To the design office,

We clean contaminated rooms in nuclear and chemical plants, and people still go in first with a sprayer. We need a tracked ground robot, driven by radio, that sprays surfaces, takes swab samples with an arm, and carries a drone that it supplies through a hose. We need five a year. We build and repair our own field equipment, and must be able to change a single arm joint ourselves.

It must pass a 1,000 mm opening, fit a 1,900 mm lift and stand no higher than 1,300 mm when parked. Keep it under 300 kg with no liquid aboard. It carries 40 litres of mild, water-based decontaminant and a 10 kg drone whose feet stand 350 mm square.

Loaded, it should drive at 1.2 m/s, climb 15° ramps, turn on the spot and straddle debris 100 mm high and 300 mm wide. A shift is 2.5 hours at 1 kW on average, and our chargers are 48 V.

The gripper must hold 2 kg at 900 mm out from the arm's shoulder. Our other tools have the ISO 9409-1-50-4-M6 face. Spray at 2 litres a minute, and give the drone at least 6 m of hose. We take eight swabs a run, in tubes 12 mm across and 150 mm long.

It works in air up to 35 °C, gets splashed, and is rinsed down afterwards. Two of our laser scanners go on it, one looking ahead and one back; they are 103 mm across and 72 mm high, with one 1/4-20 socket. Someone standing behind it must be able to stop all motion with one button.

We are a sheet-metal and machine shop with two fitters. We have no press tools and no machined moulds.

Regards,
Field Equipment

# The design

**What has to share one hull**

I size the drive at the brief's limit: 300 kg dry, 40 kg of liquid and a 10 kg drone, so 350 kg or 3.43 kN. A 15° ramp takes 890 N, and rolling at a tenth of the weight takes 330 N more. Turning on the spot is harder. With 719 mm of belt on the ground and a grip of 0.7, the scrub moment is 0.7 × 3,430 × 0.719 / 4 = 432 N m. Over tracks 620 mm apart, with rolling added, that is 870 N at each belt.

The arm goes at the front, where it works. The electronics box stands in the middle and the drone deck behind it. A deck on top of the box would save length, but the arm folds back over the box lid, so drone and arm would want the same place. One 40-litre tank, 437 mm long and 252 mm high inside, would be 363 mm wide and would take the arm pedestal's place. Two 20-litre tanks over the front of the tracks leave the middle free. If one empties first, the other's 196 N at 340 mm is only 67 N m of roll.

**Getting the drive above the floor**

The rear sprocket's axis lies 98 mm above ground. A gearbox on that axis would hang down to 46 mm and break the debris clearance. I put a right-angle gear motor 204 mm up inside the hull and drive the sprocket by an 08B chain, 20 to 25 teeth, in a greased aluminium case inside the belt loop. Each 1.5 kW motor gives 9.5 N m; × 7.5 × 1.25 at 80 % that is 71 N m at the sprocket. Nine teeth of 60 mm pitch make a drive radius of 86 mm. The ramp then needs 52 N m a side and the turn 75 N m, the latter over the rating but well under the 180 N m peak. At that peak the chain pulls 3.6 kN.

The wheels sit on overhung axles, so that an endless belt goes on from the side. The worst load is a belt jammed in reverse: 2.1 kN of belt tension puts 3.7 kN on the nose wheel, 80 mm out from its pad. On a 20 mm pilot that is 377 MPa, so the road and nose wheels' axles are 42CrMo4, to be ordered quenched and tempered (yield at least 650 MPa), in a 6 mm S355 side with a 10 mm doubler. A stay ties the sprocket axle's outer end back to the chain case.

Four sprung bogies fill the span between sprocket and road wheel. Each spring is 106 N/mm, fitted 8 mm short. Through levers of 40 and 100 mm it presses the bogie down with 340 N, so the four can carry about 40 % of the loaded weight and the rigid wheels the rest. A jack screw raises the tension wheel to tighten the belt, or lowers it to free the belt.

The hull is steel, laser cut, folded and welded, since all these pads and seats weld straight on and nothing needs a tool. It is powder coated after welding. Above it, a frame of 30 mm aluminium profile carries box, reel, deck and arm; the tanks stand on the fenders. The profile is only sawn, drilled and tapped, and once the tanks are off, the frame lifts whole from six lugs.

**An arm we can open**

A bought arm would be quicker, but its joints are usually changed by its maker. I build two sizes of actuator, three of each, from bought frameless motors, 100:1 strain-wave gears and crossed-roller bearings. Turned aluminium housings hold them. Each actuator comes out of its shell as one unit.

From shoulder to pads is 410 + 314 + 167.5 + 150 = 1,041.5 mm. Stretched level, 2 kg asks 20 N m of the shoulder. The arm's own weight brings this to an estimated 59 N m. The motor gives 0.93 × 100 × 0.7 = 65 N m and the gear is good for a mean load of 64. At the base the same moment tilts the bearing, which sees 2 × 59 / 0.0525 = 2.2 kN of its 10.6 kN. The elbow has the same unit and a shorter lever. The base lifts only on a slope: 59 × sin 15° = 15 N m. The wrist needs an estimated 9.3 N m of the small unit's 12, and the two small roll joints no more than that.

The three large shells are A356, sand cast from printed patterns and then bored. At the upper arm's waist, 64 mm across with a 3.5 mm wall, 59 N m makes 6 MPa, so strength doesn't set the wall. The two small wrist shells are sintered nylon. Power and data run through the hollow joints from slip ring to slip ring; an outside harness would snag and hold dirt. Only the 6 mm spray line stays outside, looped on a splash sleeve, and the controller limits the endless joints for its sake.

The gripper's motor turns a self-locking M6 screw. Its 850 N of thrust makes about 100 N at each pad. Holding 2 kg at a friction of 0.5 takes 20 N.

**Liquid, hose and drone**

The tanks are HDPE, rotationally moulded in a plain box of folded, welded sheet, which this shop can make. Liquid runs through strainers to a 5 l/min diaphragm pump, then through two valves to lance or reel. Tank valves and pump fittings are stainless 316 with EPDM seals; the nozzle is stainless 316 too. The drum holds 8, 7 and 6 turns of hose, 7.6 m in all. Its 250 W motor gives 0.87 × 80 / 11 × 0.95 = 6 N m, or 95 N of pull on the outer layer.

The box is welded 2 mm aluminium with a gutter and a gasketed lid. Its units sit on one tray that is wired on the bench, and leads leave by glands. The battery, 48 V and 60 Ah, lies on the hull floor.

**Order of work**

Weld and paint the hull, then fit axles, motors, bogies and chains. The belts go on next, then rails, battery, hatch and skirts. The box, pedestal, reel and deck follow. The arm is built from the foot outward, then tanks, sleeve and hoses. For service there is a side panel in the box; its lid opens only after the arm has swung clear.

**Check against the brief**

- Opening, lift, height: met, at 884 mm wide over strap and buckle, 1,707 long and about 1,170 high without the drone. On its 905 mm deck the drone may be 395 mm tall; its height is to be asked of you.
- Mass: 245 kg estimated, and 273 kg when I add up the pieces; to be weighed.
- Liquid: not shown, as 2 × 20.0 litres up to the necks leaves nothing to spare for moulding tolerance. Each tank must become 15 mm wider, which adds 1.65 litres and still passes the opening. As drawn, about 1.5 litres in each tank lie below the outlet, so about 37 can be sprayed.
- Drone: 10 kg and its feet fit a 544 × 730 deck. Four fastener ends stand up to 12 mm proud, which leaves 40 mm of landing error fore and aft between them. Nothing holds the drone on a ramp yet: the deck needs a strap or catch.
- Radio: a receiver in the hull and a router in the box are fitted; range between thick walls is to be tested.
- Speed: met, 1.44 m/s. Ramp and turning: torque is there; stability with the arm out is to be tested.
- Debris: met, 112 mm under the floor and 376 mm between the axle ends.
- Shift and charger: met with a new battery, 2,880 Wh at 48 V against 2,500; once it has aged below 87 % of its capacity, it no longer lasts the shift. Its capacity is to be measured at each service, and the pack replaced before it gets that low.
- Payload and reach: 1,041.5 mm met; 59 of 64 N m is a thin margin, to be tested.
- Tool face: met, four M6 on a 50 mm circle, a 31.5 mm pilot and a 6 mm dowel hole. Changing one joint: met, 8 or 12 M4 screws free each actuator.
- Spray: the nozzle passes 2.4 l/min at 3 bar; hose losses are to be tested. Hose: met, 7.6 m.
- Swabs: met, ten.
- Heat: at full reach in 40 °C air I estimate 80 °C at the motor's optical encoder, whose limit is 85. A brake's coil, live while the arm works, will add to that, so the first actuator gets its heat run with the brake in. The heat shut in the sealed box and hull in 35 °C air must still be worked out.
- Rinsing: to be tested. Reel motor and pump stand outside the box and need the closest look: neither has an IP rating, so each needs a rated type or a cover before release.
- Scanners: both fitted. The tanks cut the front one's view to about 167°.
- Stop button: missed in one respect. It cuts arm, reel and track drives, but the arm has no brakes. Its shorted motors let it sink, at under 10° a second by estimate. A slimmer joint doesn't justify that: before release, all six joints need brakes that close when the button cuts their supply but can still be released if the arm has caught someone, and the shoulder's thin margin must be worked out again with their weight. Even then, nobody may stand under a raised arm.
- Five a year: met in method; no piece needs a press tool or machined mould. Whether two fitters can build five in a year is to be timed on the first.

design.py (build123d, millimetres) builds the pieces and their assembly, and ends with product, the parts list, where each made piece names the folder of its shop programs. Part 1 of 7:

FILE: design.py
"""Tracked decontamination robot: chassis, equipment box, tanks, hose reel, drone deck and a six-axis arm with gripper and spray lance."""
import functools
import math
from collections import defaultdict
from contextlib import contextmanager
from types import SimpleNamespace

from build123d import *


RIGHT, LEFT = -1, 1  # the sign of y; +x is forward
SIDES = {RIGHT: "right", LEFT: "left"}
LEAD_IN = 0.5  # chamfer on turned edges

# Fasteners, by thread diameter. Screws in tapped holes are set with thread locker, which also seals those that pass a wall of hull or box
PITCH = {3: 0.5, 4: 0.7, 5: 0.8, 6: 1, 8: 1.25, 10: 1.5, 16: 2}
CLEAR = {3: 3.4, 4: 4.5, 5: 5.5, 6: 6.6, 8: 9, 10: 11}
CAP_HEAD = {3: (5.5, 3, 2.5), 4: (7, 4, 3), 5: (8.5, 5, 4), 6: (10, 6, 5), 8: (13, 8, 6)}  # ISO 4762: across, high, key
BUTTON_HEAD = {3: (5.7, 1.65, 2), 4: (7.6, 2.2, 2.5), 5: (9.5, 2.75, 3), 6: (10.5, 3.3, 4), 8: (14, 4.4, 5), 6.35: (11.1, 3.35, 3.97)}  # ISO 7380; 1/4 inch by ASME B18.3
SUNK_HEAD = {3: (6.72, 1.86, 2), 4: (8.96, 2.48, 2.5), 5: (11.2, 3.1, 3), 6: (13.44, 3.72, 4), 8: (17.92, 4.96, 5)}  # ISO 10642
HEXAGON = {5: (8, 3.5, 4.7), 6: (10, 4, 5.2), 8: (13, 5.3, 6.8), 10: (16, 6.4, 8.4), 16: (24, 10, 14.8)}  # across flats, head, nut
LOCK_NUT = {5: 6.2, 6: 7, 8: 9.2, 16: 19.6}  # high, with the nylon ring
WASHER = {5: (5.3, 10, 1), 6: (6.4, 12, 1.6), 8: (8.4, 16, 1.6), 16: (17, 30, 3)}  # ISO 7089
WIDE_WASHER = (6.4, 18, 1.6)  # ISO 7093
SCREW_LENGTHS = (10, 12, 14, 16, 20, 25, 30, 40, 50, 75)
DOWEL_TIGHT, DOWEL_FREE, SEAL_TIGHT = -0.02, 0.02, 0.25  # on the diameter
GASKET_T, GASKET_GAP, GASKET_SPACER_D = 3, 2, 8  # closed-cell EPDM foam, squeezed by a third until the cover meets its spacers
BEARINGS = {"6801": (12, 21, 5), "6001": (12, 28, 8), "6904": (20, 37, 9), "6204": (20, 47, 14), "6812": (60, 78, 10)}
FITTED = {size: (bore + 0.01, outside - (0.02 if outside > 40 else 0.01), wide) for size, (bore, outside, wide) in BEARINGS.items()}  # journals k5 to m5, seats M7 to N7
GLAND_D, GLAND_HOLE, GLAND_BORE = 16, 16.5, 10  # M16 x 1.5
EAR, EAR_T, PLUG_DEEP, PLUG_Z = 8, 3, 8, 18  # screw ears and plugs of the electrical units

# Hull; points in side view are (x, z)
HULL_HALF, HULL_T, TUB_T, HULL_TOP, HULL_FLOOR, NOSE_X = 220, 6, 3, 445, 112, 468
HULL_LINE = [(-362, HULL_TOP - HULL_T), (-431, 300), (-300, HULL_FLOOR), (360, HULL_FLOOR), (NOSE_X, 286), (NOSE_X, HULL_TOP - HULL_T)]
HATCH_X, HATCH_W, HATCH_T, HATCH_LAP, HATCH_BAYS = (-338, 420), 366, 3, 18, (6, 3)
RAIL_Y, RAIL_LUGS_X, RAIL_LUG, RAIL_LUG_HOLE = 200, (-300, 40, 330), (30, 27, 5), 15  # the upper frame lifts off whole from these lugs
FLOOR_BAR, FLOOR_BAR_T = (20, 320), 12
BATTERY, BATTERY_X, BATTERY_BOLTS = (290, 300, 170), 180, (310, 240)
TRACK_DRIVER, POWER_UNIT, DRIVER_X, DRIVER_Y = (140, 80, 45), (140, 70, 70), -100, 118
HEADLAMP, HEADLAMP_Y, HEADLAMP_Z = (55, 70, 44), 178, 328
STOP_D, TAIL_PLUG_OUT, TAIL_PLUG_L = 22, 24, 32
ANTENNA = (48, 18)
TAIL_EDGE_SCREWS = [(-370, 373), (-398, 324)]
TAIL_FITTINGS = {"stop": ("Tail stop button", -165, 35, 0), "stop loop": ("Tail connector", -140, 115, 0), "payload": ("Tail connector", -60, 115, 90),
                 "switch": ("Main switch", 100, 70, 0), "charge": ("Charge socket", 165, 70, 0), "antenna": ("Antenna", 35, 70, 0)}  # piece, y, down from the top edge, turn

# Track and wheels; wheels are (x, z, radius)
TRACK_Y, TRACK_W, BELT_T, TREAD_H, TRACK_PITCH = 310, 150, 12, 8, 60
HORN_H, HORN_IN, HORN_W, WINDOW = 18, 28, 10, (32, 24)
SPROCKET, ROAD_WHEEL, NOSE_WHEEL = (-432, 98, 78), (287, 80, 60), (388, 194, 60)
TENSION_WHEEL, TENSION_TRAVEL = (-132, 275, 60), (-20, 30)  # right up it takes up 20 of belt; right down it clears the horns and comes out, which frees the track
TRACK_WHEELS = [SPROCKET, ROAD_WHEEL, NOSE_WHEEL, TENSION_WHEEL]
TRACK_MID = TRACK_Y - HULL_HALF
WHEEL_W, WHEEL_RIM, WHEEL_WAIST, WHEEL_RECESS = 110, 15, 76, 6
HUB_CAP_D, HUB_CAP_T, HUB_CAP_PCD = 60, 4, 46
AXLE_D, AXLE_COLLAR, AXLE_STUD, CIRCLIP_T, CIRCLIP_GROOVE = 20, 40, 32, 1.2, 19  # DIN 471
AXLE_THREAD, AXLE_FLATS = 25, (36, 14)  # flats: across, long; a spanner holds the axle by them while its nut is tightened
PAD_T, SWING_PAD, NOSE_PAD = 10, (80, 60), [(*ROAD_WHEEL[:2], 30), (*NOSE_WHEEL[:2], 30), (305, 195, 45)]  # doublers under the overhung axles
SLIDE, SLIDE_T, SLIDE_SLOTS, TENSION_COLLAR = (84, 104), 6, (60, 30), 32
SPACER_TUBE, ROLLER_SHIM = (21, 25), (12, 18, 1.8)  # they stop the bearings' inner rings from creeping
JACK_BLOCK, JACK_SCREW_L = (20, 30, 14), 110

# Final drive, with distances out from the hull's side
SPROCKET_TEETH, SPROCKET_T, SPROCKET_PCD, CARRIER_T = 9, 20, 130, 8
DRIVE_SLOPE, DRIVE_CHAIN_Z = 32, 18
DRIVE_CHAIN_SIZES = dict(pitch=12.7, roller=8.51, inner=7.75, plate=3.2, high=11.8, big=25, small=20, links=54)  # ISO 606 08B-1
HUB_D, HUB_SPIGOT, HUB_PCD, HUB_START = 80, 54, 67, 12
CASE_H, CASE_WALL, CASE_RADII, CASE_SEAL = 40, 10, (70, 60), (80, 100, 10)
GEARBOX_HALF, GEARBOX_PCD, GEARBOX_OFFSET, OUTPUT_D, OUTPUT_END = 79, 75, 50, 25, 28
SERVO_SQUARE, SERVO_X, GEARBOX_SPIGOT = 110, (56, 256), (55, 5)
CASE_BULGE, CASE_DOWEL = (40, 82, 30), (5, 16)  # bulge: its flat, how far below the chain's centre line, radius
SHOE, SHOE_SOCKET, SHOE_SCREW_L = (44, 19), 9, 50  # the chain's tensioner travels 22
KEY = (8, 7, 25)  # DIN 6885 A
STAY_POST_X, STAY_OUT, STAY_T, STAY_W = 115, 169, 8, 40
GUARD_W, GUARD_L, GUARD_T, GUARD_SCREWS = 122, 230, 3, [(38, 0), (83, 0)]

# Suspension
BOGIES, BOGIE_SPAN, BOGIE_DROP, BOGIE_GAP, BOGIE_T, BOGIE_STOP = [(-170, 69), (60, 69)], 105, 14, 56, 6, 20
ROCKER_EYE, ROCKER_BOSS, ROCKER_LUG, ROCKER_WAIST, ROCKER_BLEND, ROCKER_HOLE = 25, 30, 18, 17, 12, 5.5
ROLLER_D, ROLLER_W, PIN_D, BOGIE_BUSH_D, STOP_PIN, STOP_HOLE = 70, 52, 14, 18, (10, 70), 14
SWING, SWING_T, SWING_LEG, SWING_LEVER, SWING_TRAVEL, SWING_BUSH_D, SHIM = (100, 73), 20, 10, 40, 10, 23, (20, 28, 1)
SPRING_D, SPRING_WIRE, SPRING_FITTED, SPRING_FREE, SPRING_COILS, SEAT_W = 36, 6, 56, 64, 4.5, 25

# Skirts and fenders
SKIRT_Y, SKIRT_T, BACKING_T, POST_D = 417, 3, 8, 16
FENDER_LINE = [(-425, 300), (-136, 395), (-67, 395), (466, 306)]
FENDER_CLIP, FENDER_LIP, FENDER_SCREWS = (58, 40), 28, {0: (70, 220), 3: (70, 270, 470)}  # screws: from the rear and from the front end
SKIRT_HEM = [(240, 122), (-153, 122), (-332, 170)]
SKIRT_POSTS, SKIRT_SCREW = [(-110, 180), (72, 202)], (-50, 248)
SKIRT_SLOTS, SKIRT_SLOT_TOP, SKIRT_SLOT_W, SKIRT_SLOT_SLOPE = [(138, 60), (197, 72), (256, 84)], 280, 22, 51  # (x at the top, drop)
TRIM_W, TRIM_WALL = 9, 2
SADDLE_X, SADDLE_Y, SADDLE_WALL = (310, 448), (232, 380), 4
SADDLE_SCREWS = [(along, y) for along in (48, 125) for y in (-37, 37)]  # from the fender's front end, and from the saddle's middle
FENDER_ANCHOR, FENDER_ANCHOR_BOLTS = (82, 412), [(-11, 19), (11, 19)]  # from the fender's front end, and y; the bolts lie inboard of it

# Frame of 30 x 30 aluminium profile, slot 8
PROFILE, SLOT, SLOT_LIP, CORE_D, END_CAP_T = 30, 8.2, 2.2, 6.8, 3
RAIL_X, CROSS_X, CROSS_L = (-680, 515), (-435, 135), 794
FRONT_POSTS, REAR_POSTS, POST_BAR_T = (500, (60, 140, 200)), (200, (200,)), 8  # x, and y on each side
PEDESTAL_X, PEDESTAL_W = (160, 522), 430
SCANNER_D, SCANNER_H, SCANNER_WINDOW, FRONT_SCANNER, BRACKET_T = 103, 72, (19, 57), (575, 417), 3
SCANNER_THREAD, SCANNER_PITCH, SCANNER_SCREW_L = 6.35, 1.27, 9.5  # the scanners' socket is 1/4-20 UNC, and its screw 3/8 long

# Swab rack
SWAB_ARMS_X, SWAB_ARM_Y, SWAB_PLATE_W = (400, 500), (125, 382), 100
RACK_STUD_SPAN, RACK_STUD_L, RACK_STUD_IN, RACK_LIFT = 80, 50, 8, 18
RACK_AT, RACK_L, RACK_H, RACK_T, RACK_ROWS, RACK_FOOT = (476, 332), 230, 96, 20, 40, (12, 5, 22)
SWABS, SWAB_PITCH, SWAB_D, SWAB_L, SWAB_DEEP = 5, 52, 12, 150, 60
SWAB_CAP, SWAB_TIP_L = (13.5, 16), 27
SWAB_RING, SWAB_GROOVE, SWAB_RING_DOWN = 2.5, (16.1, 3.3), 4  # an O-ring keeps each tube back while its swab is drawn

# Equipment box
BOX_X, BOX_HALF, BOX_RIM, BOX_T, GUTTER, LIP_H = (-450, 150), 400, 880, 2, 20, 19
LID_TOP, LID_INSET, LID_SKIRT, LID_GASKET = 905, 3, 17, (12, 6)
LID_PIVOT, HINGE_Y, HINGE_L, HINGE_END, LID_OPENS = (137, 893), 250, 150, 15, 90
LATCH_AT, LATCH_HANDLE, CAM_REACH, CAM_T, SPINDLE = (-395, 30), (-50, 12), 44, 4, 8
PANEL_AT, PANEL_SIZE, PANEL_R, CLINCH_HOLE = (-151, 626), (504, 228), 25, 5.4
PANEL_SCREWS = [(x, z) for x in (-180, -60, 60, 180) for z in (-104, 104)] + [(x, z) for x in (-242, 242) for z in (-60, 60)]
FRONT_GLANDS, REAR_GLANDS = [(-125, 690), (-95, 690), (60, 690)], [(y, 610) for y in (-60, -30, 0, 30, 60)]  # (y, z)
BOX_ANTENNAS = [(-300, 700), (300, 700)]  # (y, z) on the back wall
CORNER_SCREW = (-436, 864)
STOP_LOOP_GLAND, RISER_GLAND = (-50, -240), (-400, -40)  # in the floor
STAY_LUG, STAY_EYE, STAY_LID, STAY_BOX = (70, 28, 3), 20, (-63, 362), (-123, 894)  # lugs of the lid's rope stays: (x, y) on the lid, (x, z) on the lip
TRAY_X, TRAY_W, TRAY_T, BUFFER, BUFFER_GRID = (-410, 110), 720, 4, 20, (480, 400)
TRAY_UNITS = {"Arm supply": (-270, -290, (240, 120, 60, 9)), "Computer supply": (-10, -308, (160, 98, 38, 7)), "Contactor": (-345, -110, (70, 50, 60)),
              "Fuse box": (-215, -110, (120, 50, 40)), "Shunt regulator": (-92, -110, (54, 70, 60, 7)), "Safety relay": (20, -110, (100, 50, 45)), "Reel driver": (-335, 130, (100, 60, 35, 5)),
              "Network switch": (0, 120, (160, 80, 40)), "Computer": (-260, 288, (240, 130, 70, 11)), "Radio": (0, 305, (120, 80, 35))}  # x, y, sizes
VALVE_BOARD, VALVE_BOARD_AT, VALVE_BOARD_HOLES = (100, 60), (-185, 130), (92, 52)
VALVE_PLUGS, VALVE_PLUG_Y = {"supply": 35, "CAN": 22, "levels": 8, "flow": -6, "valves": -20, "pump": -35}, -24

# Tanks
TANK, TANK_X, TANK_Y, TANK_Z, TANK_R, TANK_WALL = (445, 190, 260), 158, 340, 392, 8, 4
NECK_X, NECK_D, NECK_H, NECK_HOLE, TANK_LID_D, TANK_LID_RIBS = 110, 160, 30, 146, 180, 18
LEVEL_GLAND, PROBE_UP, OUTLET_Z, OUTLET_D, OUTLET_L = (27, -65), 28, 28, 21, 98  # the outlet is G1/2
STRAP_X, STRAP_W, STRAP_T, ANCHOR_W, ANCHOR_T, ANCHOR_SLOT, ANCHOR_TOP = 388, 28, 1.2, 44, 3, (16, 24), 31
MAT_T, SUCTION_D, TAIL_D, CLIP_W = 3, 18, 13, 9

# Drone deck
DECK_X, DECK_W, DECK_T, DECK_BOLT_X, DECK_MEMBER_L, DECK_BRACKET_Z = (-997, -453), 730, 3, -467, 600, 855
PIVOT_REACH, PIVOT_BASE, STRUT_RUN, STRUT_RISE = 22, 5, 208, 390
STOP_STATION_X, STOP_STATION, STOP_SCREWS, REAR_SCANNER_X = -1040, (68, 40, 13), 48, -982

# Hose reel and pump; points on the reel's plates are (forward of the strut, along it)
REEL_HUB, REEL_FOOT, REEL_BARS, TIE_RODS = (167, 203), (133, 329), (148, 314), [(42, 312), (35, 146), (296, 131)]
REEL_HALF, REEL_PLATE_T, REEL_BAR_T, TIE_ROD_D = 180, 3, 6, 12
REEL_HOUSING, REEL_BOLT_PCD, REEL_BOLT_TURN, REEL_WINDOW, REEL_RECESS = (160, 14), 132, 23, 75, (90, 2)
CORE_HALF, REEL_CORE, CORE_SCREW_BACK, HUB_FLANGE, HUB_FLANGE_PCD, UNION_THREAD = 146, (100, 94), 12, (132, 8), 116, 20
CHEEK_T, LARGE_CHEEK = 3, (270, 100)  # diameter, y
SMALL_CHEEK = (132, -124)  # a low rim that keeps the hose from the chain
CORE_PLAY = 1  # the hubs enter the tube's raw bore
HOSE_D, HOSE_TURNS, HOSE_WAY_IN, FEED_D = 6, (8, 7, 6), 86, 8
FAIRLEAD_Y, FAIRLEAD, FAIRLEAD_EYE = 85, (36, 10), (12, 20)  # its bar: wide, thick; its eye: bore, long
HOSE_STOP, HOSE_COUPLING = (40, 20), (18, 42)
UNION_PORT = 12  # thread of the push-in fitting in the union's rotor
SPRAY_D, P_CLIP, HOSE_LOOP = 6, (12, 12, 1), (9, 15, 1)  # the arm's line; its clips: from screw to hose, wide, thick; its loops: bore, wide, thick
RAIL_CLIPS_X, PEDESTAL_CLIPS = (-370, -130, 100), [(229, 56, 20), (324, -160, 60)]  # (x, y, turn)
UNION, UNION_SCREWS, UNION_BUSH, HUB_INSERT = (40, 42), 24, (25, 18), (6, 8)
REEL_CHAIN_SIZES = dict(pitch=6.35, roller=3.3, inner=3.1, plate=1.6, high=6, big=80, small=11, links=110)  # ISO 606 04C-1
MOTOR_PLATE_X, MOTOR_PLATE_Y, MOTOR_PLATE_T, MOTOR_PLATE_STEP = (-678, -515), (-250, 215), 4, (-622, -10)
REEL_MOTOR_D, REEL_MOTOR_Y, REEL_MOTOR_Z, REEL_MOTOR_BOLTS = 101, (-255, -170), 535, (104, 64)
PUMP_AT, PUMP_AXIS, PUMP_D, PUMP_L, PUMP_HEAD = (-629, -100, 601), 52, 72, 95, (78, 45)
PUMP_STAND, PUMP_STAND_Y, PUMP_BOLTS = (54, 70), -52, (28, 34)  # wide, long
PORT_SPAN, PORT_THREAD, PORT_PITCH, PORT_DEEP, SWIVEL_L = 42, 13, 1.337, 8, 30  # G1/4
MANIFOLD, MANIFOLD_Y, MANIFOLD_INLETS, TEE_L, RELIEF_L = 26, (-84, 52), (-50, 30), 44, 62  # along y, from the pump's ports
VALVE_ALONG, STRAINER_Y, FLOW_SENSOR_X, LUG_T, LUG_SCREWS = 300, 340, -505, 4, 64

# Arm: lengths between the axes, and each link's slope in the parked pose
ARM_X, PEDESTAL_TOP, PEDESTAL_T = 418, 655, 8
FOOT_DISC_D, FOOT_DISC_T, FOOT_H, FOOT_FLOOR, FOOT_SPIGOT, FOOT_PCD = 160, 15, 52, 14, 20, 60
FOOT_SOCKET_Z, FOOT_TAB_SCREW_Z, ARM_CONTROLLER = 40, 20, (40, 36, 36)
SHOULDER_H, UPPER_ARM, FOREARM, HAND = 285, 410, 314, 167.5
UPPER_SLOPE, FOREARM_SLOPE, HAND_SLOPE = 177, 27, -24.5
SHOULDER_LIMIT, ELBOW_LIMIT, WRIST_LIMIT = 129, 150, 120
BASE_SEAM, FOREARM_SEAM, HAND_SEAM = 163, 218, 131  # where the roll joints part, from foot, elbow and wrist
SHELL_WALL, SHELL_OVER, SEAM_GAP, DRAFT = 3.5, 4.5, 0.5, 2
SEAT_L, SEAT_FLANGE, BORED_PLAY, SINTERED_PLAY = 18, (8, 4), 0.05, 0.2  # the shells' seats for housing and hub
COLLAR, CLOCK_PIN, CLOCK_PIN_BACK = (1.2, 3), (3, 10), 3.5  # each actuator stops on its collar, and a pin at each end clocks it
WAIST_Y, WAIST_R = -18, 32  # the upper arm's slim middle
PITCH_SCREWS, ROLL_SCREWS = (90, 150, 210, 270), range(30, 360, 60)
BAND_T, BAND_GRIP, BASE_BAND, SHOULDER_BAND, WRIST_BAND = 1, 0.9, (-13, -1), (1, 35), (-38, -1)  # from the seam, which none of them crosses

# Joint actuators. ring: crossed roller bearing; spline, cup: strain wave gear; screws: in retainer, spline and cup; stack, coils, rotor: frameless motor
LARGE_SIZES = dict(name="Large", r=42, ring=(40, 65, 10), gear=70, spline=7.5, spline_pcd=62, teeth_d=50.8, cup=21.3, cup_room=56, cup_boss=32, cup_bore=16, cup_pcd=24,
                   screws=(8, 12, 8), cup_screw=(5, 14), stack=13, coils=23, coil_rim=2, stator_bore=51, rotor_bore=40, seam=-23, tie=50, web_hole=8, barrel=70, back=74, parting=17, pinch=0, rated=64, peak=82, speed=80)
SMALL_SIZES = dict(name="Small", r=32, ring=(25, 41, 8), gear=50, spline=6, spline_pcd=44, teeth_d=35.56, cup=18.5, cup_room=38, cup_boss=23, cup_bore=11, cup_pcd=17,
                   screws=(4, 6, 6), cup_screw=(4, 12), stack=8, coils=16, coil_rim=1.6, stator_bore=35, rotor_bore=26, seam=-19, tie=40, web_hole=6, barrel=64, back=66, parting=16, pinch=3.5, rated=12, peak=28, speed=70)
RETAINER_T, HUB_TOP, HUB_SCREW_Z, SHELL_SCREW_BACK, WAVE_HUB, WAVE_BORE, GEAR_RATIO = 3, 11, 7, 7, 4.7, 10, 100
HUB_WEB, RING_NIP = (1, 4), 0.15  # the roller bearing's outer ring stands this far proud of its seat, so that the retainer clamps it
PRELOAD_WASHER, PRELOAD_GAP = (16.5, 20.6, 0.25), 1  # a bowed washer springs the rotor's rear bearing, which slides in its seat
BOARD_D, BOARD_T, BOARD_PCD, BOARD_GAP, BOARD_BORE = 56, 1.6, 44, 6, 8
HEAT_BOSS_X, HEAT_BOSS_R, LEAD_NOTCH = (-15, 7.5), (17.5, 27.5), (2.6, 3.4, 16)  # notch: its radius, and how far aside and out it opens
THERMAL_PAD_T, THERMAL_PAD_GAP = 1.5, 1.2  # the driver's heat leaves by this pad and the boss on the motor's cover
SUPPLY_PLUG, PHASE_PLUG, HALL_PLUG = (26, 120), (16.5, 270), (16.5, 90)  # mouths of the joint board's sockets: radius, angle
CODE_DISC, JOINT_MAGNET, ENCODER_GAP = (26, 2), (14, 2.5), 0.5  # the motor's angle is read by light, so the joint's magnet is alone at its sensor
TORQUE_BOARD_D, TORQUE_BOARD_PCD, TORQUE_BOARD_GAP, TORQUE_PLUG_Y, GAUGE_PADS_Y, GAUGE = 44, 24, 2, 10, 19, (7, 5, 0.2)
CABLE_TUBE_D, TUBE_SLOT, BUS_D, BUS_LOOP = 6, (1.5, 2.5), 4, (23, 18)  # loop: radius, height over the housing
SLIP_RING_D, SLIP_RING_Z, SLIP_RING_FOOT, SLIP_RING_SOCKET = 38, (2.5, 14.5), 4, (27, 16, 6)  # heights over the board; socket: how far out, wide, high
TOOL_RING_Z = (2.5, 9.5)  # the last one feeds only grip motor and camera, from tracks on one face

# Tool flange (ISO 9409-1-50-4-M6), camera, gripper and lance; points are (sideways, along the tool), fingers shut
FLANGE_PCD, FLANGE_PILOT = 50, 31.5
CAMERA, CAMERA_UP, CAMERA_SCREW_Z, CAMERA_MODULE = (94, 30, 36), 51, -24, (70, 16, 8)
CAMERA_INTERFACE, CAMERA_POCKET, CAMERA_LEAD_Z = (60, 14, 7), 18, -3.25
GRIPPER_D, GRIPPER_BASE_H, GRIPPER_FLOOR, PALM_T, PALM_PCD, PALM_TOP, PALM_W = 75, 30, 6, 4, 66, 76, 36
KNUCKLE_PIN, LINK_PIN, LINK_RUN, KNUCKLE_KNEE, LINK_T, LINK_PLAY = (30, 52), (13, 69), (-5.5, 56.5), (24, 20), 20, 0.2
LEVER, LEVER_SLOPE, LEVER_NOSE, FINGER_SWING = 16, 213, 4, 46
FINGER_W, FINGER_TIP, FINGER_PAD, FINGER_GAP = 12, 165, (1.5, 30), 0.2
KNUCKLE_FORK, LINK_FORK, PALM_PIN_L = 10, 16, 32  # the forks that hold the finger: how deep, below its pins
PORT_COVER, PORT_COVER_AT, PORT_COVER_SCREWS, SERVICE_PORT = (28, 24, 5), (16, 120), 15, 7  # the white block on the gripper's base: wide, long, high; its height and angle
GRIP_MOTOR, GRIP_MOTOR_PCD, GRIP_SCREW_END, GRIP_NUT = (36, 22), 26, 65, (36, 17)
THRUST_BEARING, THRUST_WASHER_T, BRIDGE_W, BRIDGE_SCREWS = (4, 14, 5), 2, 14, 28
THRUST_WASHER_PLAY = 0.08  # the shaft washer's bore is 4 E12, a slip fit on the screw's tip
LANCE_ANGLE, LANCE_OUT, LANCE_D, LANCE_Z, LANCE_CLAMP = -25, 50, 12, (0, 75), (8, 25)
LANCE_SCREWS = (-20, 20)

# Sleeve: one tube of cloth from the shoulder to its open hem at the wrist, gathered by elastics on the upper arm's barrel and on each side of the elbow.
# A section passes through four points (on the inside of the elbow's bend, opposite, right, left); then its fullness, and the depth of its lengthwise folds and of its cross pleats
SLEEVE_T, CUFF_STRETCH, CUFF_W, SHOULDER_CUFF_Y = 1, 0.35, 4, (-17.8, -18.6)
UPPER_CUFF, FOREARM_CUFF = (145, 24), (158, 16)  # from the elbow, and how much further on the inside of its bend
TUCKS, TUCK, TUCKS_FROM, TUCK_STEPS = 3, (62, 0, 5), 59, 10  # deep folds in the crook: with them, 350 to 470 of cloth lie between the elbow's elastics, on every side 45 or more beyond what the straight arm needs
STORM_CUFF, STORM_CUFF_SEAM = (230, 238), 111  # round the wrist link, from the elbow; the section where it is sewn in
SLEEVE_TO_ELBOW = [((420, -23, 1006), (420, -24, 904), (468, -24, 957), (367, -17, 955), 2, 0.5, 0),
                   ((426, -36, 1018), (419, -42, 902), (470, -50, 966), (366, -16, 955), 2.05, 2, 0),
                   ((422, -47, 1019), (406, -55, 897), (467, -74, 964), (363, -14, 955), 2.2, 3, 0),
                   ((404, -47, 1018), (390, -57, 886), (432, -84, 955), (359, -11, 953), 2.4, 6, 0),
                   ((376, -38, 1017), (370, -54, 873), (388, -87, 948), (349, 0, 950), 2.3, 8, 0),
                   ((335, -30, 1016), (335, -46, 866), (338, -86, 944), (328, 20, 946), 2.2, 9, 0),
                   ((290, -22, 1018), (290, -36, 867), (290, -81, 942), (290, 34, 944), 2.2, 10, 0),
                   ((240, -18, 1004), (238, -28, 875), (240, -75, 946), (240, 38, 946), 2.2, 10, 0),
                   ((204, -18, 1001), (190, -22, 888), (194, -68, 950), (195, 34, 952), 2.1, 9, 0),
                   ((186, -18, 1000), (152, -20, 911), (166, -62, 960), (168, 27, 960), 2.1, 7, 0)]
SLEEVE_AT_ELBOW = [((171, -17, 1001), (112, -24, 911), (118, -70, 964), (126, 28, 966), 2.3, 2, 4),
                   ((169, -15, 1001), (66, -16, 909), (88, -86, 960), (96, 56, 962), 2.6, 3, 10),
                   ((167, -13, 1003), (20, -4, 913), (58, -96, 956), (60, 84, 956), 3, 3, 11),
                   ((166, -11, 1005), (-34, -4, 920), (34, -97, 962), (36, 90, 958), 3.2, 3, 11),
                   ((166, -9, 1008), (-62, -6, 975), (22, -97, 988), (22, 94, 986), 3.3, 3, 11),
                   ((167, -7, 1010), (-31, -4, 1027), (34, -94, 1016), (34, 94, 1016), 3.1, 4, 12),
                   ((169, -5, 1012), (10, 0, 1060), (58, -78, 1034), (58, 88, 1032), 2.7, 4, 13),
                   ((171, -3, 1015), (54, 4, 1068), (86, -64, 1040), (88, 76, 1034), 2.4, 4, 11),
                   ((174, -1, 1017), (102, 4, 1090), (119, -54, 1045), (121, 60, 1041), 2.2, 5, 4)]
SLEEVE_AT_WRIST = [((190, 0, 1022), (132, 0, 1106), (159, -52, 1061), (161, 50, 1061), 2.1, 7, 0),
                   ((206, 0, 1020), (156, 0, 1140), (176, -63, 1078), (178, 60, 1078), 2.3, 7, 8),
                   ((240, 0, 1023), (208, 0, 1150), (222, -73, 1092), (222, 72, 1092), 2.7, 4, 9),
                   ((270, 0, 1036), (258, 0, 1164), (264, -79, 1112), (264, 79, 1112), 3.3, 3, 6),
                   ((302, 0, 1032), (292, 0, 1164), (300, -79, 1114), (300, 79, 1114), 3.4, 4, 3),
                   ((336, 0, 1026), (324, 0, 1168), (345, -74, 1100), (338, 68, 1100), 2.6, 7, 0)]
SLEEVE_FOLDS, SLEEVE_POINTS, SLEEVE_STEPS = 13, 56, 4  # folds and points round a section; sections from one row to the next
SLEEVE_LOOPS = [("upper arm", 32, 0, (-1, 0, 0)), ("forearm", 87, 48, (-0.6, -1, 0.6))]  # its link, the section and point where each is sewn on, and the way of the hose

# ================================================================ sketches and features that many pieces share

UP = (Align.CENTER, Align.CENTER, Align.MIN)
DOWN = (Align.CENTER, Align.CENTER, Align.MAX)
FLIP = Rot(180, 0, 0)


def polar(radius, angle, centre=(0, 0)):
    return centre[0] + radius * math.cos(math.radians(angle)), centre[1] + radius * math.sin(math.radians(angle))


def frame(origin, z=(0, 0, 1), x=None):
    return Location(Plane(origin, x_dir=x or ((0, 1, 0) if abs(Vector(z).X) > 0.01 else (1, 0, 0)), z_dir=z))


def outward(spot, side, y, turn=0):
    """At spot (x, z) on one side, with z pointing away from the middle."""
    along, rise = polar(1, turn)
    return frame((spot[0], side * y, spot[1]), (0, side, 0), (along, 0, rise))


def upright(side, y, thick, spot=(0, 0), turn=0):
    """For a plate drawn in side view, which stands from y to y + thick on that side."""
    return outward(spot, RIGHT, y if side == RIGHT else -y - thick, turn)


def circle_of(pcd, count, z=0, start=0):
    return [Pos(*polar(pcd / 2, start + 360 * k / count), z) for k in range(count)]


def grid_of(dx, dy, z=0, centre=(0, 0)):
    return [Pos(centre[0] + i * dx / 2, centre[1] + j * dy / 2, z) for i in ((-1, 1) if dx else (0,)) for j in ((-1, 1) if dy else (0,))]


def radial(radius, z, angles):
    return [Rot(0, 0, a) * Pos(radius, 0, z) * Rot(0, 90, 0) for a in angles]


def spots(points, z=0):
    return [Pos(x, y, z) for x, y in points]


def raised(places, z):
    return [p * Pos(0, 0, z) for p in places]


def below(places):
    return [p * FLIP for p in places]


def outline(points):
    """A face through corners (x, y), or (x, y, radius) where they are rounded."""
    corners, ends, edges = [Vector(p[0], p[1]) for p in points], [], []
    for k, (point, here) in enumerate(zip(points, corners)):
        back, on = (corners[k - 1] - here).normalized(), (corners[(k + 1) % len(corners)] - here).normalized()
        if len(point) > 2:
            half = math.acos(back.dot(on)) / 2
            ends.append((here + back * (point[2] / math.tan(half)), here + on * (point[2] / math.tan(half))))
            edges.append(Edge.make_three_point_arc(ends[-1][0], here + (back + on).normalized() * (point[2] / math.sin(half) - point[2]), ends[-1][1]))
        else:
            ends.append((here, here))
    edges += [Edge.make_line(a[1], b[0]) for a, b in zip(ends, ends[1:] + ends[:1]) if (a[1] - b[0]).length > 1e-6]
    return face_up(edges)


def face_up(edges):
    face = Face(Wire.combine(edges)[0])
    return face if face.normal_at().Z > 0 else -face


def shifted(points, by):
    """An open line of corners, moved to its left."""
    line = [Vector(*p) for p in points]
    normals = [Vector(a.Y - b.Y, b.X - a.X).normalized() for a, b in zip(line, line[1:])]
    moved = [p + (m + n) * (by / (1 + m.dot(n))) for p, m, n in zip(line, normals[:1] + normals, normals + normals[-1:])]
    return [(p.X, p.Y) for p in moved]


def strip(points, thick, radius):
    """The section of a bent sheet, which lies to the left of the line through points."""
    near, far = list(points), shifted(points, thick)
    for k in range(1, len(points) - 1):
        a, b, c = (Vector(*p) for p in points[k - 1:k + 2])
        turns_left = (b - a).cross(c - b).Z > 0
        near[k], far[k] = (*near[k], radius + thick * turns_left), (*far[k], radius + thick * (not turns_left))
    return outline(near + far[::-1])


def tangents(wheels):
    """For circles (x, y, radius) in anticlockwise order: the angle at which a taut band meets each, and its wrap."""
    leaves = [math.degrees(math.atan2(b[1] - a[1], b[0] - a[0]) - math.acos((a[2] - b[2]) / math.dist(a[:2], b[:2]))) for a, b in zip(wheels, wheels[1:] + wheels[:1])]
    return [(leaves[k - 1], (leaves[k] - leaves[k - 1]) % 360) for k in range(len(wheels))]


def wrapped(wheels, more=0):
    """The face inside a taut band round these circles."""
    arcs = [[polar(w[2] + more, meets + wrap * f, w) for f in (0, 0.5, 1)] for w, (meets, wrap) in zip(wheels, tangents(wheels))]
    return face_up([Edge.make_three_point_arc(*a) for a in arcs] + [Edge.make_line(a[2], b[0]) for a, b in zip(arcs, arcs[1:] + arcs[:1])])


def half_section(points, lead=LEAD_IN):
    """Half the section of a round piece through (radius, z), with a lead-in on each square outside corner."""
    line, cut = [Vector(*p) for p in points], []
    sense = sum(a.cross(b).Z for a, b in zip(line, line[1:] + line[:1]))
    for a, b, c in zip(line[-1:] + line, line, line[1:] + line[:1]):
        square = abs((b - a).dot(c - b)) < 1e-6 and (b - a).cross(c - b).Z * sense > 0
        if lead and b.X and square and min((b - a).length, (c - b).length) > 2.4 * lead:
            cut += [b + (a - b).normalized() * lead, b + (c - b).normalized() * lead]
        else:
            cut.append(b)
    return Plane.XZ * outline([(p.X, p.Y) for p in cut])


def stepped(start, outside, inside=(), lead=LEAD_IN):
    """Half the section of a turned piece from z = start: outside and inside are steps (diameter, z at which it ends)."""
    def run(steps):
        return [(d / 2, z) for (d, end), begin in zip(steps, [start] + [s[1] for s in steps]) for z in (begin, end)]
    return half_section(run(outside) + run(inside or [(0, outside[-1][1])])[::-1], lead)


def drill(places, d, depth):
    """Holes that go down from each place."""
    with Locations(*places):
        Cylinder(d / 2, depth, align=DOWN, mode=Mode.SUBTRACT)


def tap_blind(places, m, depth):
    drill(places, m, depth)
    drill(places, round(m - PITCH[m], 1), depth + 2 * PITCH[m])


def countersink(places, m, depth):
    across, high, _ = SUNK_HEAD[m]
    drill(places, CLEAR[m], depth)
    with Locations(*raised(places, 0.2)):
        Cone(m / 2, across / 2 + 0.2, high + 0.2, align=DOWN, mode=Mode.SUBTRACT)


def boss(places, d, high):
    with Locations(*places):
        Cylinder(d / 2, high, align=UP)


def block(xs, ys, zs, mode=Mode.ADD):
    with Locations((sum(xs) / 2, sum(ys) / 2, sum(zs) / 2)):
        Box(abs(xs[1] - xs[0]), abs(ys[1] - ys[0]), abs(zs[1] - zs[0]), mode=mode)


def panel(xs, ys, radius):
    return outline([(xs[0], ys[0], radius), (xs[1], ys[0], radius), (xs[1], ys[1], radius), (xs[0], ys[1], radius)])


def about(size, centre=0):
    return centre - size / 2, centre + size / 2


def inset(span, by):
    return span[0] + by, span[1] - by


def hexagon(flats, z=0):
    return Pos(0, 0, z) * outline([polar(flats / math.sqrt(3), 60 * k) for k in range(6)])


def chain_drive(pitch, roller, inner, plate, high, big, small, links):
    """A roller chain round a wheel of big teeth at the origin and a pinion on +x: centre distance, pins, and where a tooth gap lies on each."""
    r1, r2 = (pitch / 2 / math.sin(math.pi / n) for n in (big, small))
    centres = pitch * links / 3
    for _ in range(30):
        lean = math.asin((r1 - r2) / centres)
        run = (links - big * (0.5 + lean / math.pi) - small * (0.5 - lean / math.pi)) / 2
        centres = run * pitch / math.cos(lean)
    a, wrap, pins = math.degrees(lean), small * (0.5 - lean / math.pi), []
    for s in range(links):
        if s < run:
            pins.append(polar(s * pitch, -a, polar(r1, 90 - a)))
        elif s < run + wrap:
            pins.append(polar(r2, 90 - a - (s - run) * 360 / small, (centres, 0)))
        elif s < 2 * run + wrap:
            pins.append(polar((s - run - wrap) * pitch, 180 + a, polar(r2, a - 90, (centres, 0))))
        else:
            pins.append(polar(r1, a - 90 - (s - 2 * run - wrap) * 360 / big))
    return SimpleNamespace(pitch=pitch, roller=roller, inner=inner, plate=plate, high=high, big=big, small=small, radii=(r1, r2), centres=centres,
                           pins=pins, big_turn=90 - a, small_turn=90 - a + run * 360 / small, tooth=round(0.92 * inner, 1))


def chain_teeth(chain, teeth):
    """The outline of a chain wheel, with a gap on +x."""
    radius, seat = chain.pitch / 2 / math.sin(math.pi / teeth), chain.roller / 2 + 0.03
    gap = [(radius + 0.2 * chain.pitch, -1.35 * seat), polar(seat, -102, (radius, 0)), (radius - seat, 0), polar(seat, 102, (radius, 0)), (radius + 0.2 * chain.pitch, 1.35 * seat)]
    gaps, edges = [[Vector(*p).rotate(Axis.Z, 360 * k / teeth) for p in gap] for k in range(teeth)], []
    for here, after in zip(gaps, gaps[1:] + gaps[:1]):
        edges += [Edge.make_line(*here[:2]), Edge.make_three_point_arc(*here[1:4]), Edge.make_line(*here[3:]), Edge.make_line(here[4], after[0])]
    return face_up(edges)


# ---------------------------------------------------------------- standard parts


def make_cap_screw(m, length):
    across, high, key = CAP_HEAD[m]
    with BuildPart() as screw:
        revolve(stepped(-length, [(m, 0), (across, high)], lead=0), Axis.Z)
        extrude(hexagon(key, high), -0.55 * high, mode=Mode.SUBTRACT)
    return screw.part


def make_button_screw(m, length):
    across, high, key = BUTTON_HEAD[m]
    with BuildPart() as screw:
        revolve(half_section([(0, -length), (m / 2, -length), (m / 2, 0), (across / 2, 0), (0.45 * across, 0.45 * high), (0.25 * across, high), (0, high)], 0), Axis.Z)
        extrude(hexagon(key, high), -0.7 * high, mode=Mode.SUBTRACT)
    return screw.part


def make_sunk_screw(m, length):
    across, high, key = SUNK_HEAD[m]
    with BuildPart() as screw:
        revolve(half_section([(0, -length), (m / 2, -length), (m / 2, -high), (across / 2, 0), (0, 0)], 0), Axis.Z)
        extrude(hexagon(key), -0.7 * high, mode=Mode.SUBTRACT)
    return screw.part


def make_stud(m, length):
    with BuildPart() as stud:
        revolve(stepped(-length, [(m, 0)]), Axis.Z)
    return stud.part


def make_set_screw(m, length):
    with BuildPart() as screw:
        Cylinder(m / 2, length, align=DOWN)
        extrude(hexagon(m / 2), -m / 2, mode=Mode.SUBTRACT)
    return screw.part


def make_bolt(m, length):
    with BuildPart() as bolt:
        Cylinder(m / 2, length, align=DOWN)
        extrude(hexagon(HEXAGON[m][0]), HEXAGON[m][1])
    return bolt.part


def make_nut(m):
    return make_panel_nut(m, HEXAGON[m][0], HEXAGON[m][2])


def make_lock_nut(m):
    flats, _, high = HEXAGON[m]
    with BuildPart() as nut:
        extrude(hexagon(flats), high)
        with Locations((0, 0, high)):
            Cone(0.47 * flats, 0.4 * flats, LOCK_NUT[m] - high, align=UP)
        Hole(m / 2)
    return nut.part


def make_washer(m):
    return make_ring(*WASHER[m])


def make_panel_nut(m, flats, high):
    with BuildPart() as nut:
        extrude(hexagon(flats), high)
        Hole(m / 2)
    return nut.part


def make_ring(bore, outside, length, lead=0):
    """Bushes, spacers, dowels and ring magnets."""
    with BuildPart() as ring:
        revolve(stepped(0, [(outside, length)], [(bore, length)], lead), Axis.Z)
    return ring.part


def make_o_ring(bore, cord):
    with BuildPart() as ring:
        Torus((bore + cord) / 2, cord / 2)
    return ring.part


def make_lip_seal(bore, outside, wide):
    a, b, wall = bore / 2, (outside + SEAL_TIGHT) / 2, wide / 4
    with BuildPart() as seal:
        revolve(half_section([(a, 0), (a + wall, 0), (a + 2 * wall, wide - wall), (b - wall, wide - wall), (b - wall, 0), (b, 0), (b, wide), (a + wall, wide), (a, wall)], 0), Axis.Z)
    return seal.part


def make_inner_ring(bore, outside, wide):
    with BuildPart() as ring:
        revolve(stepped(0, [(bore + 0.32 * (outside - bore), wide)], [(bore, wide)], 0.3), Axis.Z)
    return ring.part


def make_outer_ring(bore, outside, wide):
    with BuildPart() as ring:
        revolve(stepped(0, [(outside, wide)], [(bore + 0.32 * (outside - bore) + 0.1, wide)], 0.3), Axis.Z)
    return ring.part


def make_grooved_ring(bore, outside, wide, outer):
    """A ring of a ball bearing that is sprung along its axis; the balls are one ridge on the inner ring."""
    race, back = bore / 2 + 0.16 * (outside - bore) + (0.05 if outer else 0), (outside if outer else bore) / 2
    with BuildPart() as ring:
        revolve(half_section([(back, 0), (race, 0), (race, wide / 4), (race + wide / 4, wide / 2), (race, 0.75 * wide), (race, wide), (back, wide)], 0.3), Axis.Z)
    return ring.part


def make_cable_gland():
    with BuildPart() as gland:
        revolve(half_section([(0, -8), (GLAND_D / 2, -8), (GLAND_D / 2, 6), (10.5, 6), (10.5, 19), (7.5, 25), (0, 25)], 0), Axis.Z)
        extrude(hexagon(19), 3.5)
        Hole(GLAND_BORE / 2 - 0.05)  # its seal, drawn up
    return gland.part


def make_chain(chain):
    pins = [Vector(*p) for p in chain.pins]
    waist = [(a + (b - a) * along, (b - a).normalized().rotate(Axis.Z, -90) * half * chain.high) for a, b in zip(pins, pins[1:] + pins[:1]) for along, half in ((0, 0.5), (0.5, 0.33))]
    outer, inner = (Wire.make_polygon([p + out * s for p, out in waist]) for s in (1, -1))
    with BuildPart() as links:
        extrude([Pos(0, 0, z) * Face(outer, [inner]) for z in (chain.inner / 2, -chain.inner / 2 - chain.plate)], chain.plate, dir=(0, 0, 1))
        boss(spots(chain.pins, -chain.inner / 2), chain.roller, chain.inner)
    return links.part


def make_module(length, wide, high, fins=0):
    """An electrical unit with two ears for M4 screws, and its plug on the +y side."""
    with BuildPart() as unit:
        extrude(panel(about(length), about(wide), 3), high)
        extrude(panel(about(length + 4 * EAR), about(20), 4), EAR_T)
        drill(grid_of(length + 2 * EAR, 0, EAR_T), CLEAR[4], EAR_T)
        block(about(0.8 * length), (wide / 2, wide / 2 + PLUG_DEEP), about(12, PLUG_Z))
        if fins:
            with Locations((0, 0, high)), GridLocations(0, wide / (fins + 1), 1, fins):
                Box(length, wide / (fins + 1) / 2, 8, align=DOWN, mode=Mode.SUBTRACT)
    return unit.part


# ---------------------------------------------------------------- hull

DRIVE_CHAIN = chain_drive(**DRIVE_CHAIN_SIZES)
DRIVE_INPUT = polar(DRIVE_CHAIN.centres, DRIVE_SLOPE, SPROCKET)
DRIVE_LINE = Pos(*SPROCKET[:2]) * Rot(0, 0, DRIVE_SLOPE)
CASE_ENDS = [(0, 0, CASE_RADII[0]), (DRIVE_CHAIN.centres, 0, CASE_RADII[1])]
CASE_LINE = [CASE_ENDS[0], *((x, CASE_BULGE[2] - CASE_BULGE[1], CASE_BULGE[2]) for x in about(CASE_BULGE[0], DRIVE_CHAIN.centres / 2)), CASE_ENDS[1]]
CASE_DOWELS = [polar(end[2] - CASE_WALL / 2, a, end) for end, a in zip(CASE_ENDS, (135, 45))]
CASE_SCREWS = [polar(end[2] - CASE_WALL / 2, a, end) for end, angles in zip(CASE_ENDS, ((90, 180, 270), (-65, 0, 85))) for a in angles]
SWING_PIVOTS = [(x + SWING[0], z + SWING[1]) for x, z in BOGIES]
HATCH_SCREWS = [(HATCH_X[0] + HATCH_LAP / 2 + (HATCH_X[1] - HATCH_X[0] - HATCH_LAP) * i / HATCH_BAYS[0], (HATCH_W - HATCH_LAP) * (j / HATCH_BAYS[1] - 0.5))
                for i in range(HATCH_BAYS[0] + 1) for j in range(HATCH_BAYS[1] + 1) if i in (0, HATCH_BAYS[0]) or j in (0, HATCH_BAYS[1])]
SLIDE_BOLTS = [(x, z) for x in about(SLIDE_SLOTS[0], TENSION_WHEEL[0]) for z in about(SLIDE_SLOTS[1], TENSION_WHEEL[1] + sum(TENSION_TRAVEL) / 2)]
HEADLAMPS = [frame((NOSE_X, s * HEADLAMP_Y, HEADLAMP_Z), (1, 0, 0), (0, 0, 1)) for s in SIDES]


def tail_place(role):
    _, y, from_top, turn = TAIL_FITTINGS[role]
    top, knee = (Vector(x, y, z) for x, z in HULL_LINE[:2])
    down = (knee - top).normalized()
    return frame(top + down * from_top, (down.Z, 0, -down.X), (0, -1, 0)) * Rot(0, 0, turn)


def fender_slope(end, y=0):
    """On top of the fender at its rear (0) or front (3) end: x runs up the slope, z is square to it."""
    low, high = (Vector(x, y, z) for x, z in (FENDER_LINE[end], FENDER_LINE[2 if end else 1]))
    along = (high - low).normalized()
    return frame(low, Vector(-along.Z, 0, along.X) * (-1 if end else 1), along)


def fender_screws(side):
    return [outward((p.X, p.Z), side, HULL_HALF + SKIRT_T) for end, run in FENDER_SCREWS.items() for p in ((fender_slope(end) * Pos(a, 0, FENDER_LIP - 12)).position for a in run)]


def saddle_screws(side):
    return [fender_slope(3, side * sum(SADDLE_Y) / 2 + y) * Pos(along, 0, 0) for along, y in SADDLE_SCREWS]


def fender_anchor(side):
    """Its y points inboard."""
    return fender_slope(3, side * FENDER_ANCHOR[1]) * Pos(FENDER_ANCHOR[0], 0, 0) * Rot(0, 0, 90 - 90 * side)


def make_hull_tub():
    with BuildPart() as tub:
        extrude(Plane.XZ * strip(HULL_LINE, TUB_T, TUB_T), HULL_HALF - HULL_T, both=True)
        drill([lamp * p for lamp in HEADLAMPS for p in (Pos(0, -20), Pos(), Pos(0, 20))], CLEAR[6], TUB_T)
        drill([tail_place(role) for role in TAIL_FITTINGS], STOP_D + 0.4, TUB_T)
    return tub.part

def make_hull_side():
    top = Pos(0, 0, HULL_T)
    with BuildPart() as side:
        with BuildSketch():
            add(outline([HULL_LINE[0], *((x, z, 2 * TUB_T) for x, z in HULL_LINE[1:-1]), HULL_LINE[-1]]))
            add(DRIVE_LINE * wrapped(CASE_LINE))  # the back of the chain case
            add(wrapped(NOSE_PAD, 5))  # an ear for the two front wheels
        extrude(amount=HULL_T)
        drill(spots([w[:2] for w in TRACK_WHEELS[:3]] + SWING_PIVOTS, HULL_T), AXLE_D, HULL_T)
        drill(spots([DRIVE_INPUT], HULL_T), GEARBOX_SPIGOT[0], HULL_T)
        drill([Pos(*DRIVE_INPUT) * p for p in circle_of(GEARBOX_PCD, 4, HULL_T, 45)], CLEAR[8], HULL_T)
        drill([top * DRIVE_LINE * p for p in spots(CASE_SCREWS)], 5, HULL_T)
        drill([top * DRIVE_LINE * p for p in spots(CASE_DOWELS)], CASE_DOWEL[0] + DOWEL_TIGHT, HULL_T)
        drill(spots([(p.position.X, p.position.Z) for p in fender_screws(RIGHT)] + SLIDE_BOLTS + TAIL_EDGE_SCREWS, HULL_T), 6, HULL_T)
        drill(spots(SKIRT_POSTS, HULL_T), 12.3, HULL_T)
    return side.part


def make_nose_pad():
    with BuildPart() as pad:
        extrude(wrapped(NOSE_PAD), PAD_T)
        drill(spots([ROAD_WHEEL[:2], NOSE_WHEEL[:2]], PAD_T), AXLE_D, PAD_T)
    return pad.part


def make_swing_pad():
    with BuildPart() as pad:
        extrude(panel(about(SWING_PAD[0]), about(SWING_PAD[1]), 8), PAD_T)
        Hole(AXLE_D / 2)
    return pad.part


def make_rail_lug():
    wide, high, thick = RAIL_LUG
    with BuildPart() as lug:
        extrude(outline([(-wide / 2, -RAIL_LUG_HOLE), (wide / 2, -RAIL_LUG_HOLE), (wide / 2, high - RAIL_LUG_HOLE, 8), (-wide / 2, high - RAIL_LUG_HOLE, 8)]), thick)
        Hole(CLEAR[6] / 2)
    return lug.part


def make_hull_top():
    with BuildPart() as top:
        extrude(panel((HULL_LINE[0][0], NOSE_X), about(2 * HULL_HALF), 2), HULL_T)
        extrude(panel(inset(HATCH_X, HATCH_LAP), about(HATCH_W - 2 * HATCH_LAP), 10), HULL_T, mode=Mode.SUBTRACT)
        drill(spots(HATCH_SCREWS, HULL_T), 5, HULL_T)
    return top.part


def make_hatch():
    with BuildPart() as hatch:
        extrude(panel(HATCH_X, about(HATCH_W), 8), HATCH_T)
        drill(spots(HATCH_SCREWS, HATCH_T), CLEAR[5], HATCH_T)
    return hatch.part


def make_hatch_gasket():
    with BuildPart() as gasket:
        extrude(panel(HATCH_X, about(HATCH_W), 8), GASKET_T)
        extrude(panel(inset(HATCH_X, HATCH_LAP), about(HATCH_W - 2 * HATCH_LAP), 10), GASKET_T, mode=Mode.SUBTRACT)
        drill(spots(HATCH_SCREWS, GASKET_T), GASKET_SPACER_D + 0.2, GASKET_T)
    return gasket.part


def make_battery_bar():
    with BuildPart() as bar:
        Box(*FLOOR_BAR, FLOOR_BAR_T, align=UP)
        drill(grid_of(0, BATTERY_BOLTS[1], FLOOR_BAR_T), 8, FLOOR_BAR_T)
    return bar.part


def make_driver_bar():
    with BuildPart() as bar:
        Box(*FLOOR_BAR, FLOOR_BAR_T, align=UP)
        drill([Pos(0, y, FLOOR_BAR_T) for y in (-DRIVER_Y, 0, DRIVER_Y)], 4, FLOOR_BAR_T)
    return bar.part


def make_battery():
    with BuildPart() as pack:
        extrude(panel(about(BATTERY[0]), about(BATTERY[1]), 8), BATTERY[2])
        extrude(panel(about(BATTERY_BOLTS[0] + 20), about(BATTERY[1] - 20), 5), 4)
        drill(grid_of(*BATTERY_BOLTS, 4), CLEAR[8], 4)
        block((-BATTERY[0] / 2 - 15, -BATTERY[0] / 2), about(40), about(20, BATTERY[2] - 25))  # power socket
    return pack.part


def make_headlamp():
    with BuildPart() as lamp:
        extrude(panel(about(HEADLAMP[0]), about(HEADLAMP[1]), 4), HEADLAMP[2])
        with Locations((0, 0, HEADLAMP[2])), GridLocations(8, 0, 6, 1):
            Box(4, HEADLAMP[1] - 10, 3, align=DOWN, mode=Mode.SUBTRACT)
        drill(below(grid_of(0, 40)), 6, 12)
    return lamp.part


def make_tail_stop_button():
    with BuildPart() as button:
        revolve(stepped(-40, [(20, -14), (STOP_D, 0), (30, 10), (18, 16), (40, 28)], lead=1.5), Axis.Z)
    return button.part


def make_main_switch():
    with BuildPart() as switch:
        revolve(stepped(-40, [(20, -14), (STOP_D, 0), (30, 8), (20, 12)], lead=1), Axis.Z)
        block(about(8), about(2), (4, 12), Mode.SUBTRACT)  # for the key
    return switch.part


def make_antenna():
    """Its lead leaves through the hollow stud."""
    with BuildPart() as antenna:
        revolve(stepped(-14, [(STOP_D, 0), ANTENNA], lead=0), Axis.Z)
        fillet(antenna.faces().sort_by(Axis.Z)[-1].edges(), 8)
    return antenna.part


def make_tail_socket(plug):
    """With its cap, or with an angled plug whose lead leaves along +x."""
    with BuildPart() as socket:
        revolve(stepped(-24, [(18, -14), (STOP_D, 0), (30, 4), (26, 15)] + [(20, TAIL_PLUG_OUT + 10)] * plug, lead=1), Axis.Z)
        if plug:
            boss(radial(0, TAIL_PLUG_OUT, [0]), 15, TAIL_PLUG_L)
    return socket.part


# ---------------------------------------------------------------- track and wheels


def track_stations(offset):
    """Places at every pitch along the belt's inner face, x outward; at offset 0 one lies straight behind the sprocket."""
    cord = SPROCKET_TEETH * TRACK_PITCH / math.tau - SPROCKET[2]
    runs, wraps = [], tangents(TRACK_WHEELS)
    for wheel, after, (meets, wrap) in zip(TRACK_WHEELS, TRACK_WHEELS[1:] + TRACK_WHEELS[:1], wraps):
        straight = math.dist(polar(wheel[2], meets + wrap, wheel), polar(after[2], meets + wrap, after))
        runs.append((wheel, meets, math.radians(wrap) * (wheel[2] + cord), straight))
    length = sum(arc + straight for _, _, arc, straight in runs)
    count, found = round(length / TRACK_PITCH), []
    for k in range(count):
        s = (math.radians((180 - wraps[0][0]) % 360) * (SPROCKET[2] + cord) + (k + offset) * length / count) % length
        for wheel, meets, arc, straight in runs:
            if 0 <= s < arc + straight:
                angle = meets + math.degrees(min(s, arc) / (wheel[2] + cord))
                found.append(Pos(*polar(max(s - arc, 0), angle + 90, polar(wheel[2], angle, wheel))) * Rot(0, 0, angle))
            s -= arc + straight
    return found


def make_track():
    bars, windows, top = track_stations(0.5), track_stations(0), BELT_T + TREAD_H
    cleat = outline([(BELT_T / 2, -14), (top + 1, -8), (top + 1, 8), (BELT_T / 2, 14)])
    horn = outline([(BELT_T / 2, -17), (BELT_T / 2, 17), (-HORN_H, 3), (-HORN_H, -3)])
    with BuildPart() as track:
        with BuildSketch():
            add(wrapped(TRACK_WHEELS, BELT_T))
            add(wrapped(TRACK_WHEELS), mode=Mode.SUBTRACT)
        extrude(amount=TRACK_W / 2, both=True)
        for stations, starts, wide in ((bars, (-50,), 100), (windows, (-TRACK_W / 2, TRACK_W / 2 - 40), 40)):  # middle bars, and shoulder blocks between them
            with BuildSketch(*(Plane.XY.offset(z) for z in starts)):
                add([p * cleat for p in stations])
                add(wrapped(TRACK_WHEELS, top), mode=Mode.INTERSECT)
            extrude(amount=wide)
        with BuildSketch(Plane.XY.offset(HORN_IN), Plane.XY.offset(-HORN_IN - HORN_W)):
            add([p * horn for p in bars])
        extrude(amount=HORN_W)
        with Locations(*windows):
            Box(3 * BELT_T, *WINDOW, mode=Mode.SUBTRACT)
    return track.part


def make_track_wheel():
    d, (_, seat, wide), (_, outer_seat, outer_wide) = 2 * ROAD_WHEEL[2], FITTED["6204"], FITTED["6904"]
    with BuildPart() as wheel:
        revolve(stepped(0, [(d, WHEEL_RIM), (WHEEL_WAIST, WHEEL_W - WHEEL_RIM), (d, WHEEL_W - 2), (d - 20, WHEEL_W)],
                        [(seat, wide), (seat - 6, WHEEL_W - 25), (outer_seat - 4, WHEEL_W - WHEEL_RECESS - outer_wide), (outer_seat, WHEEL_W)]), Axis.Z)
        tap_blind(circle_of(HUB_CAP_PCD, 4, WHEEL_W), 4, 10)
    return wheel.part


def make_wheel_spacer():
    return make_ring(*SPACER_TUBE, WHEEL_W - WHEEL_RECESS - BEARINGS["6204"][2] - BEARINGS["6904"][2])


def make_hub_cap():
    with BuildPart() as cap:
        Cylinder(HUB_CAP_D / 2, HUB_CAP_T, align=UP)
        drill(circle_of(HUB_CAP_PCD, 4, HUB_CAP_T), CLEAR[4], HUB_CAP_T)
    return cap.part


AXLE_CLIP = TRACK_MID + WHEEL_W / 2 - WHEEL_RECESS
SWING_SHIM = TRACK_MID + SWING_T / 2 + 0.3


def journal_steps(collar, shoulder, clip, end, journal=FITTED["6204"][0]):
    """A collar, and a journal from shoulder to the circlip; distances are out from the hull's side."""
    return [(collar, shoulder - 4), (26, shoulder), (journal, clip), (CIRCLIP_GROOVE, clip + CIRCLIP_T + 0.1), (journal, end)]


def stub_axle(pad, *journal):
    """An axle with a pilot in the reamed hole of pad and hull, an M16 stud and spanner flats; its collar is bedded in sealant."""
    across, long = AXLE_FLATS
    revolve(stepped(-AXLE_STUD, [(16, AXLE_THREAD - AXLE_STUD), (13, 2.2 - HULL_T), (AXLE_D - 0.03, pad)] + journal_steps(AXLE_COLLAR, *journal)), Axis.Z)
    for s in SIDES:
        block((s * across / 2, s * AXLE_COLLAR), about(AXLE_COLLAR), (pad, pad + long), Mode.SUBTRACT)


def make_wheel_axle():
    with BuildPart() as axle:
        stub_axle(PAD_T, TRACK_MID - WHEEL_W / 2, AXLE_CLIP, AXLE_CLIP + 4.5)
    return axle.part


def make_swing_axle():
    clip = SWING_SHIM + SHIM[2]
    with BuildPart() as axle:
        stub_axle(PAD_T, 2 * TRACK_MID - SWING_SHIM, clip, clip + 4.5, AXLE_D - 0.05)
    return axle.part


def make_sprocket_axle():
    with BuildPart() as axle:
        stub_axle(0, HUB_START, TRACK_MID + SPROCKET_T / 2, STAY_OUT)
        tap_blind([Pos(0, 0, STAY_OUT)], 8, 16)
    return axle.part


def make_tension_axle():
    with BuildPart() as axle:
        revolve(stepped(2, [(AXLE_D, SLIDE_T)] + journal_steps(TENSION_COLLAR, TRACK_MID - WHEEL_W / 2, AXLE_CLIP, AXLE_CLIP + 4.5)), Axis.Z)
    return axle.part


def make_tension_slide():
    with BuildPart() as slide:
        with BuildSketch():
            RectangleRounded(*SLIDE, 8)
            Circle(AXLE_D / 2 + 0.15, mode=Mode.SUBTRACT)
            with GridLocations(SLIDE_SLOTS[0], 0, 2, 1):
                SlotCenterToCenter(SLIDE_SLOTS[1] + TENSION_TRAVEL[1] - TENSION_TRAVEL[0], CLEAR[6], rotation=90, mode=Mode.SUBTRACT)
        extrude(amount=SLIDE_T)
    return slide.part


def make_circlip():
    with BuildPart() as clip:
        with BuildSketch():
            with Locations((0, 0.5)):
                Circle(CIRCLIP_GROOVE / 2 + 2.1)
            with Locations((0, -10.5)):
                RectangleRounded(11.6, 5, 1)
            Circle(CIRCLIP_GROOVE / 2, mode=Mode.SUBTRACT)
            Rectangle(3.6, 20, align=(Align.CENTER, Align.MAX), mode=Mode.SUBTRACT)
            with Locations((-3.8, -11), (3.8, -11)):
                Circle(1, mode=Mode.SUBTRACT)
        extrude(amount=CIRCLIP_T)
    return clip.part


def make_jack_block():
    with BuildPart() as lug:
        Box(*JACK_BLOCK, align=DOWN)
        drill([Pos()], 8, JACK_BLOCK[2])
    return lug.part


# ---------------------------------------------------------------- final drive


def make_sprocket_ring():
    root = SPROCKET[2]
    with BuildPart() as ring:
        with BuildSketch():
            Circle(root)
            with PolarLocations(0, SPROCKET_TEETH):
                add(outline([(root - 4, -13), (root + 13, -6, 4), (root + 13, 6, 4), (root - 4, 13)]))
            Circle(SPROCKET_PCD / 2 - 15, mode=Mode.SUBTRACT)
        extrude(amount=SPROCKET_T)
        drill(circle_of(SPROCKET_PCD, SPROCKET_TEETH, SPROCKET_T), CLEAR[8], SPROCKET_T)
    return ring.part


def make_sprocket_carrier():
    with BuildPart() as disc:
        Cylinder(SPROCKET_PCD / 2 + 12, CARRIER_T, align=UP)
        Hole(HUB_SPIGOT / 2 + 0.15)
        drill(circle_of(SPROCKET_PCD, SPROCKET_TEETH, CARRIER_T), 8, CARRIER_T)
        drill(circle_of(HUB_PCD, 6, CARRIER_T), CLEAR[6], CARRIER_T)
    return disc.part


HUB_FACES = (DRIVE_CHAIN_Z + DRIVE_CHAIN.tooth / 2, TRACK_MID - SPROCKET_T / 2 - CARRIER_T)
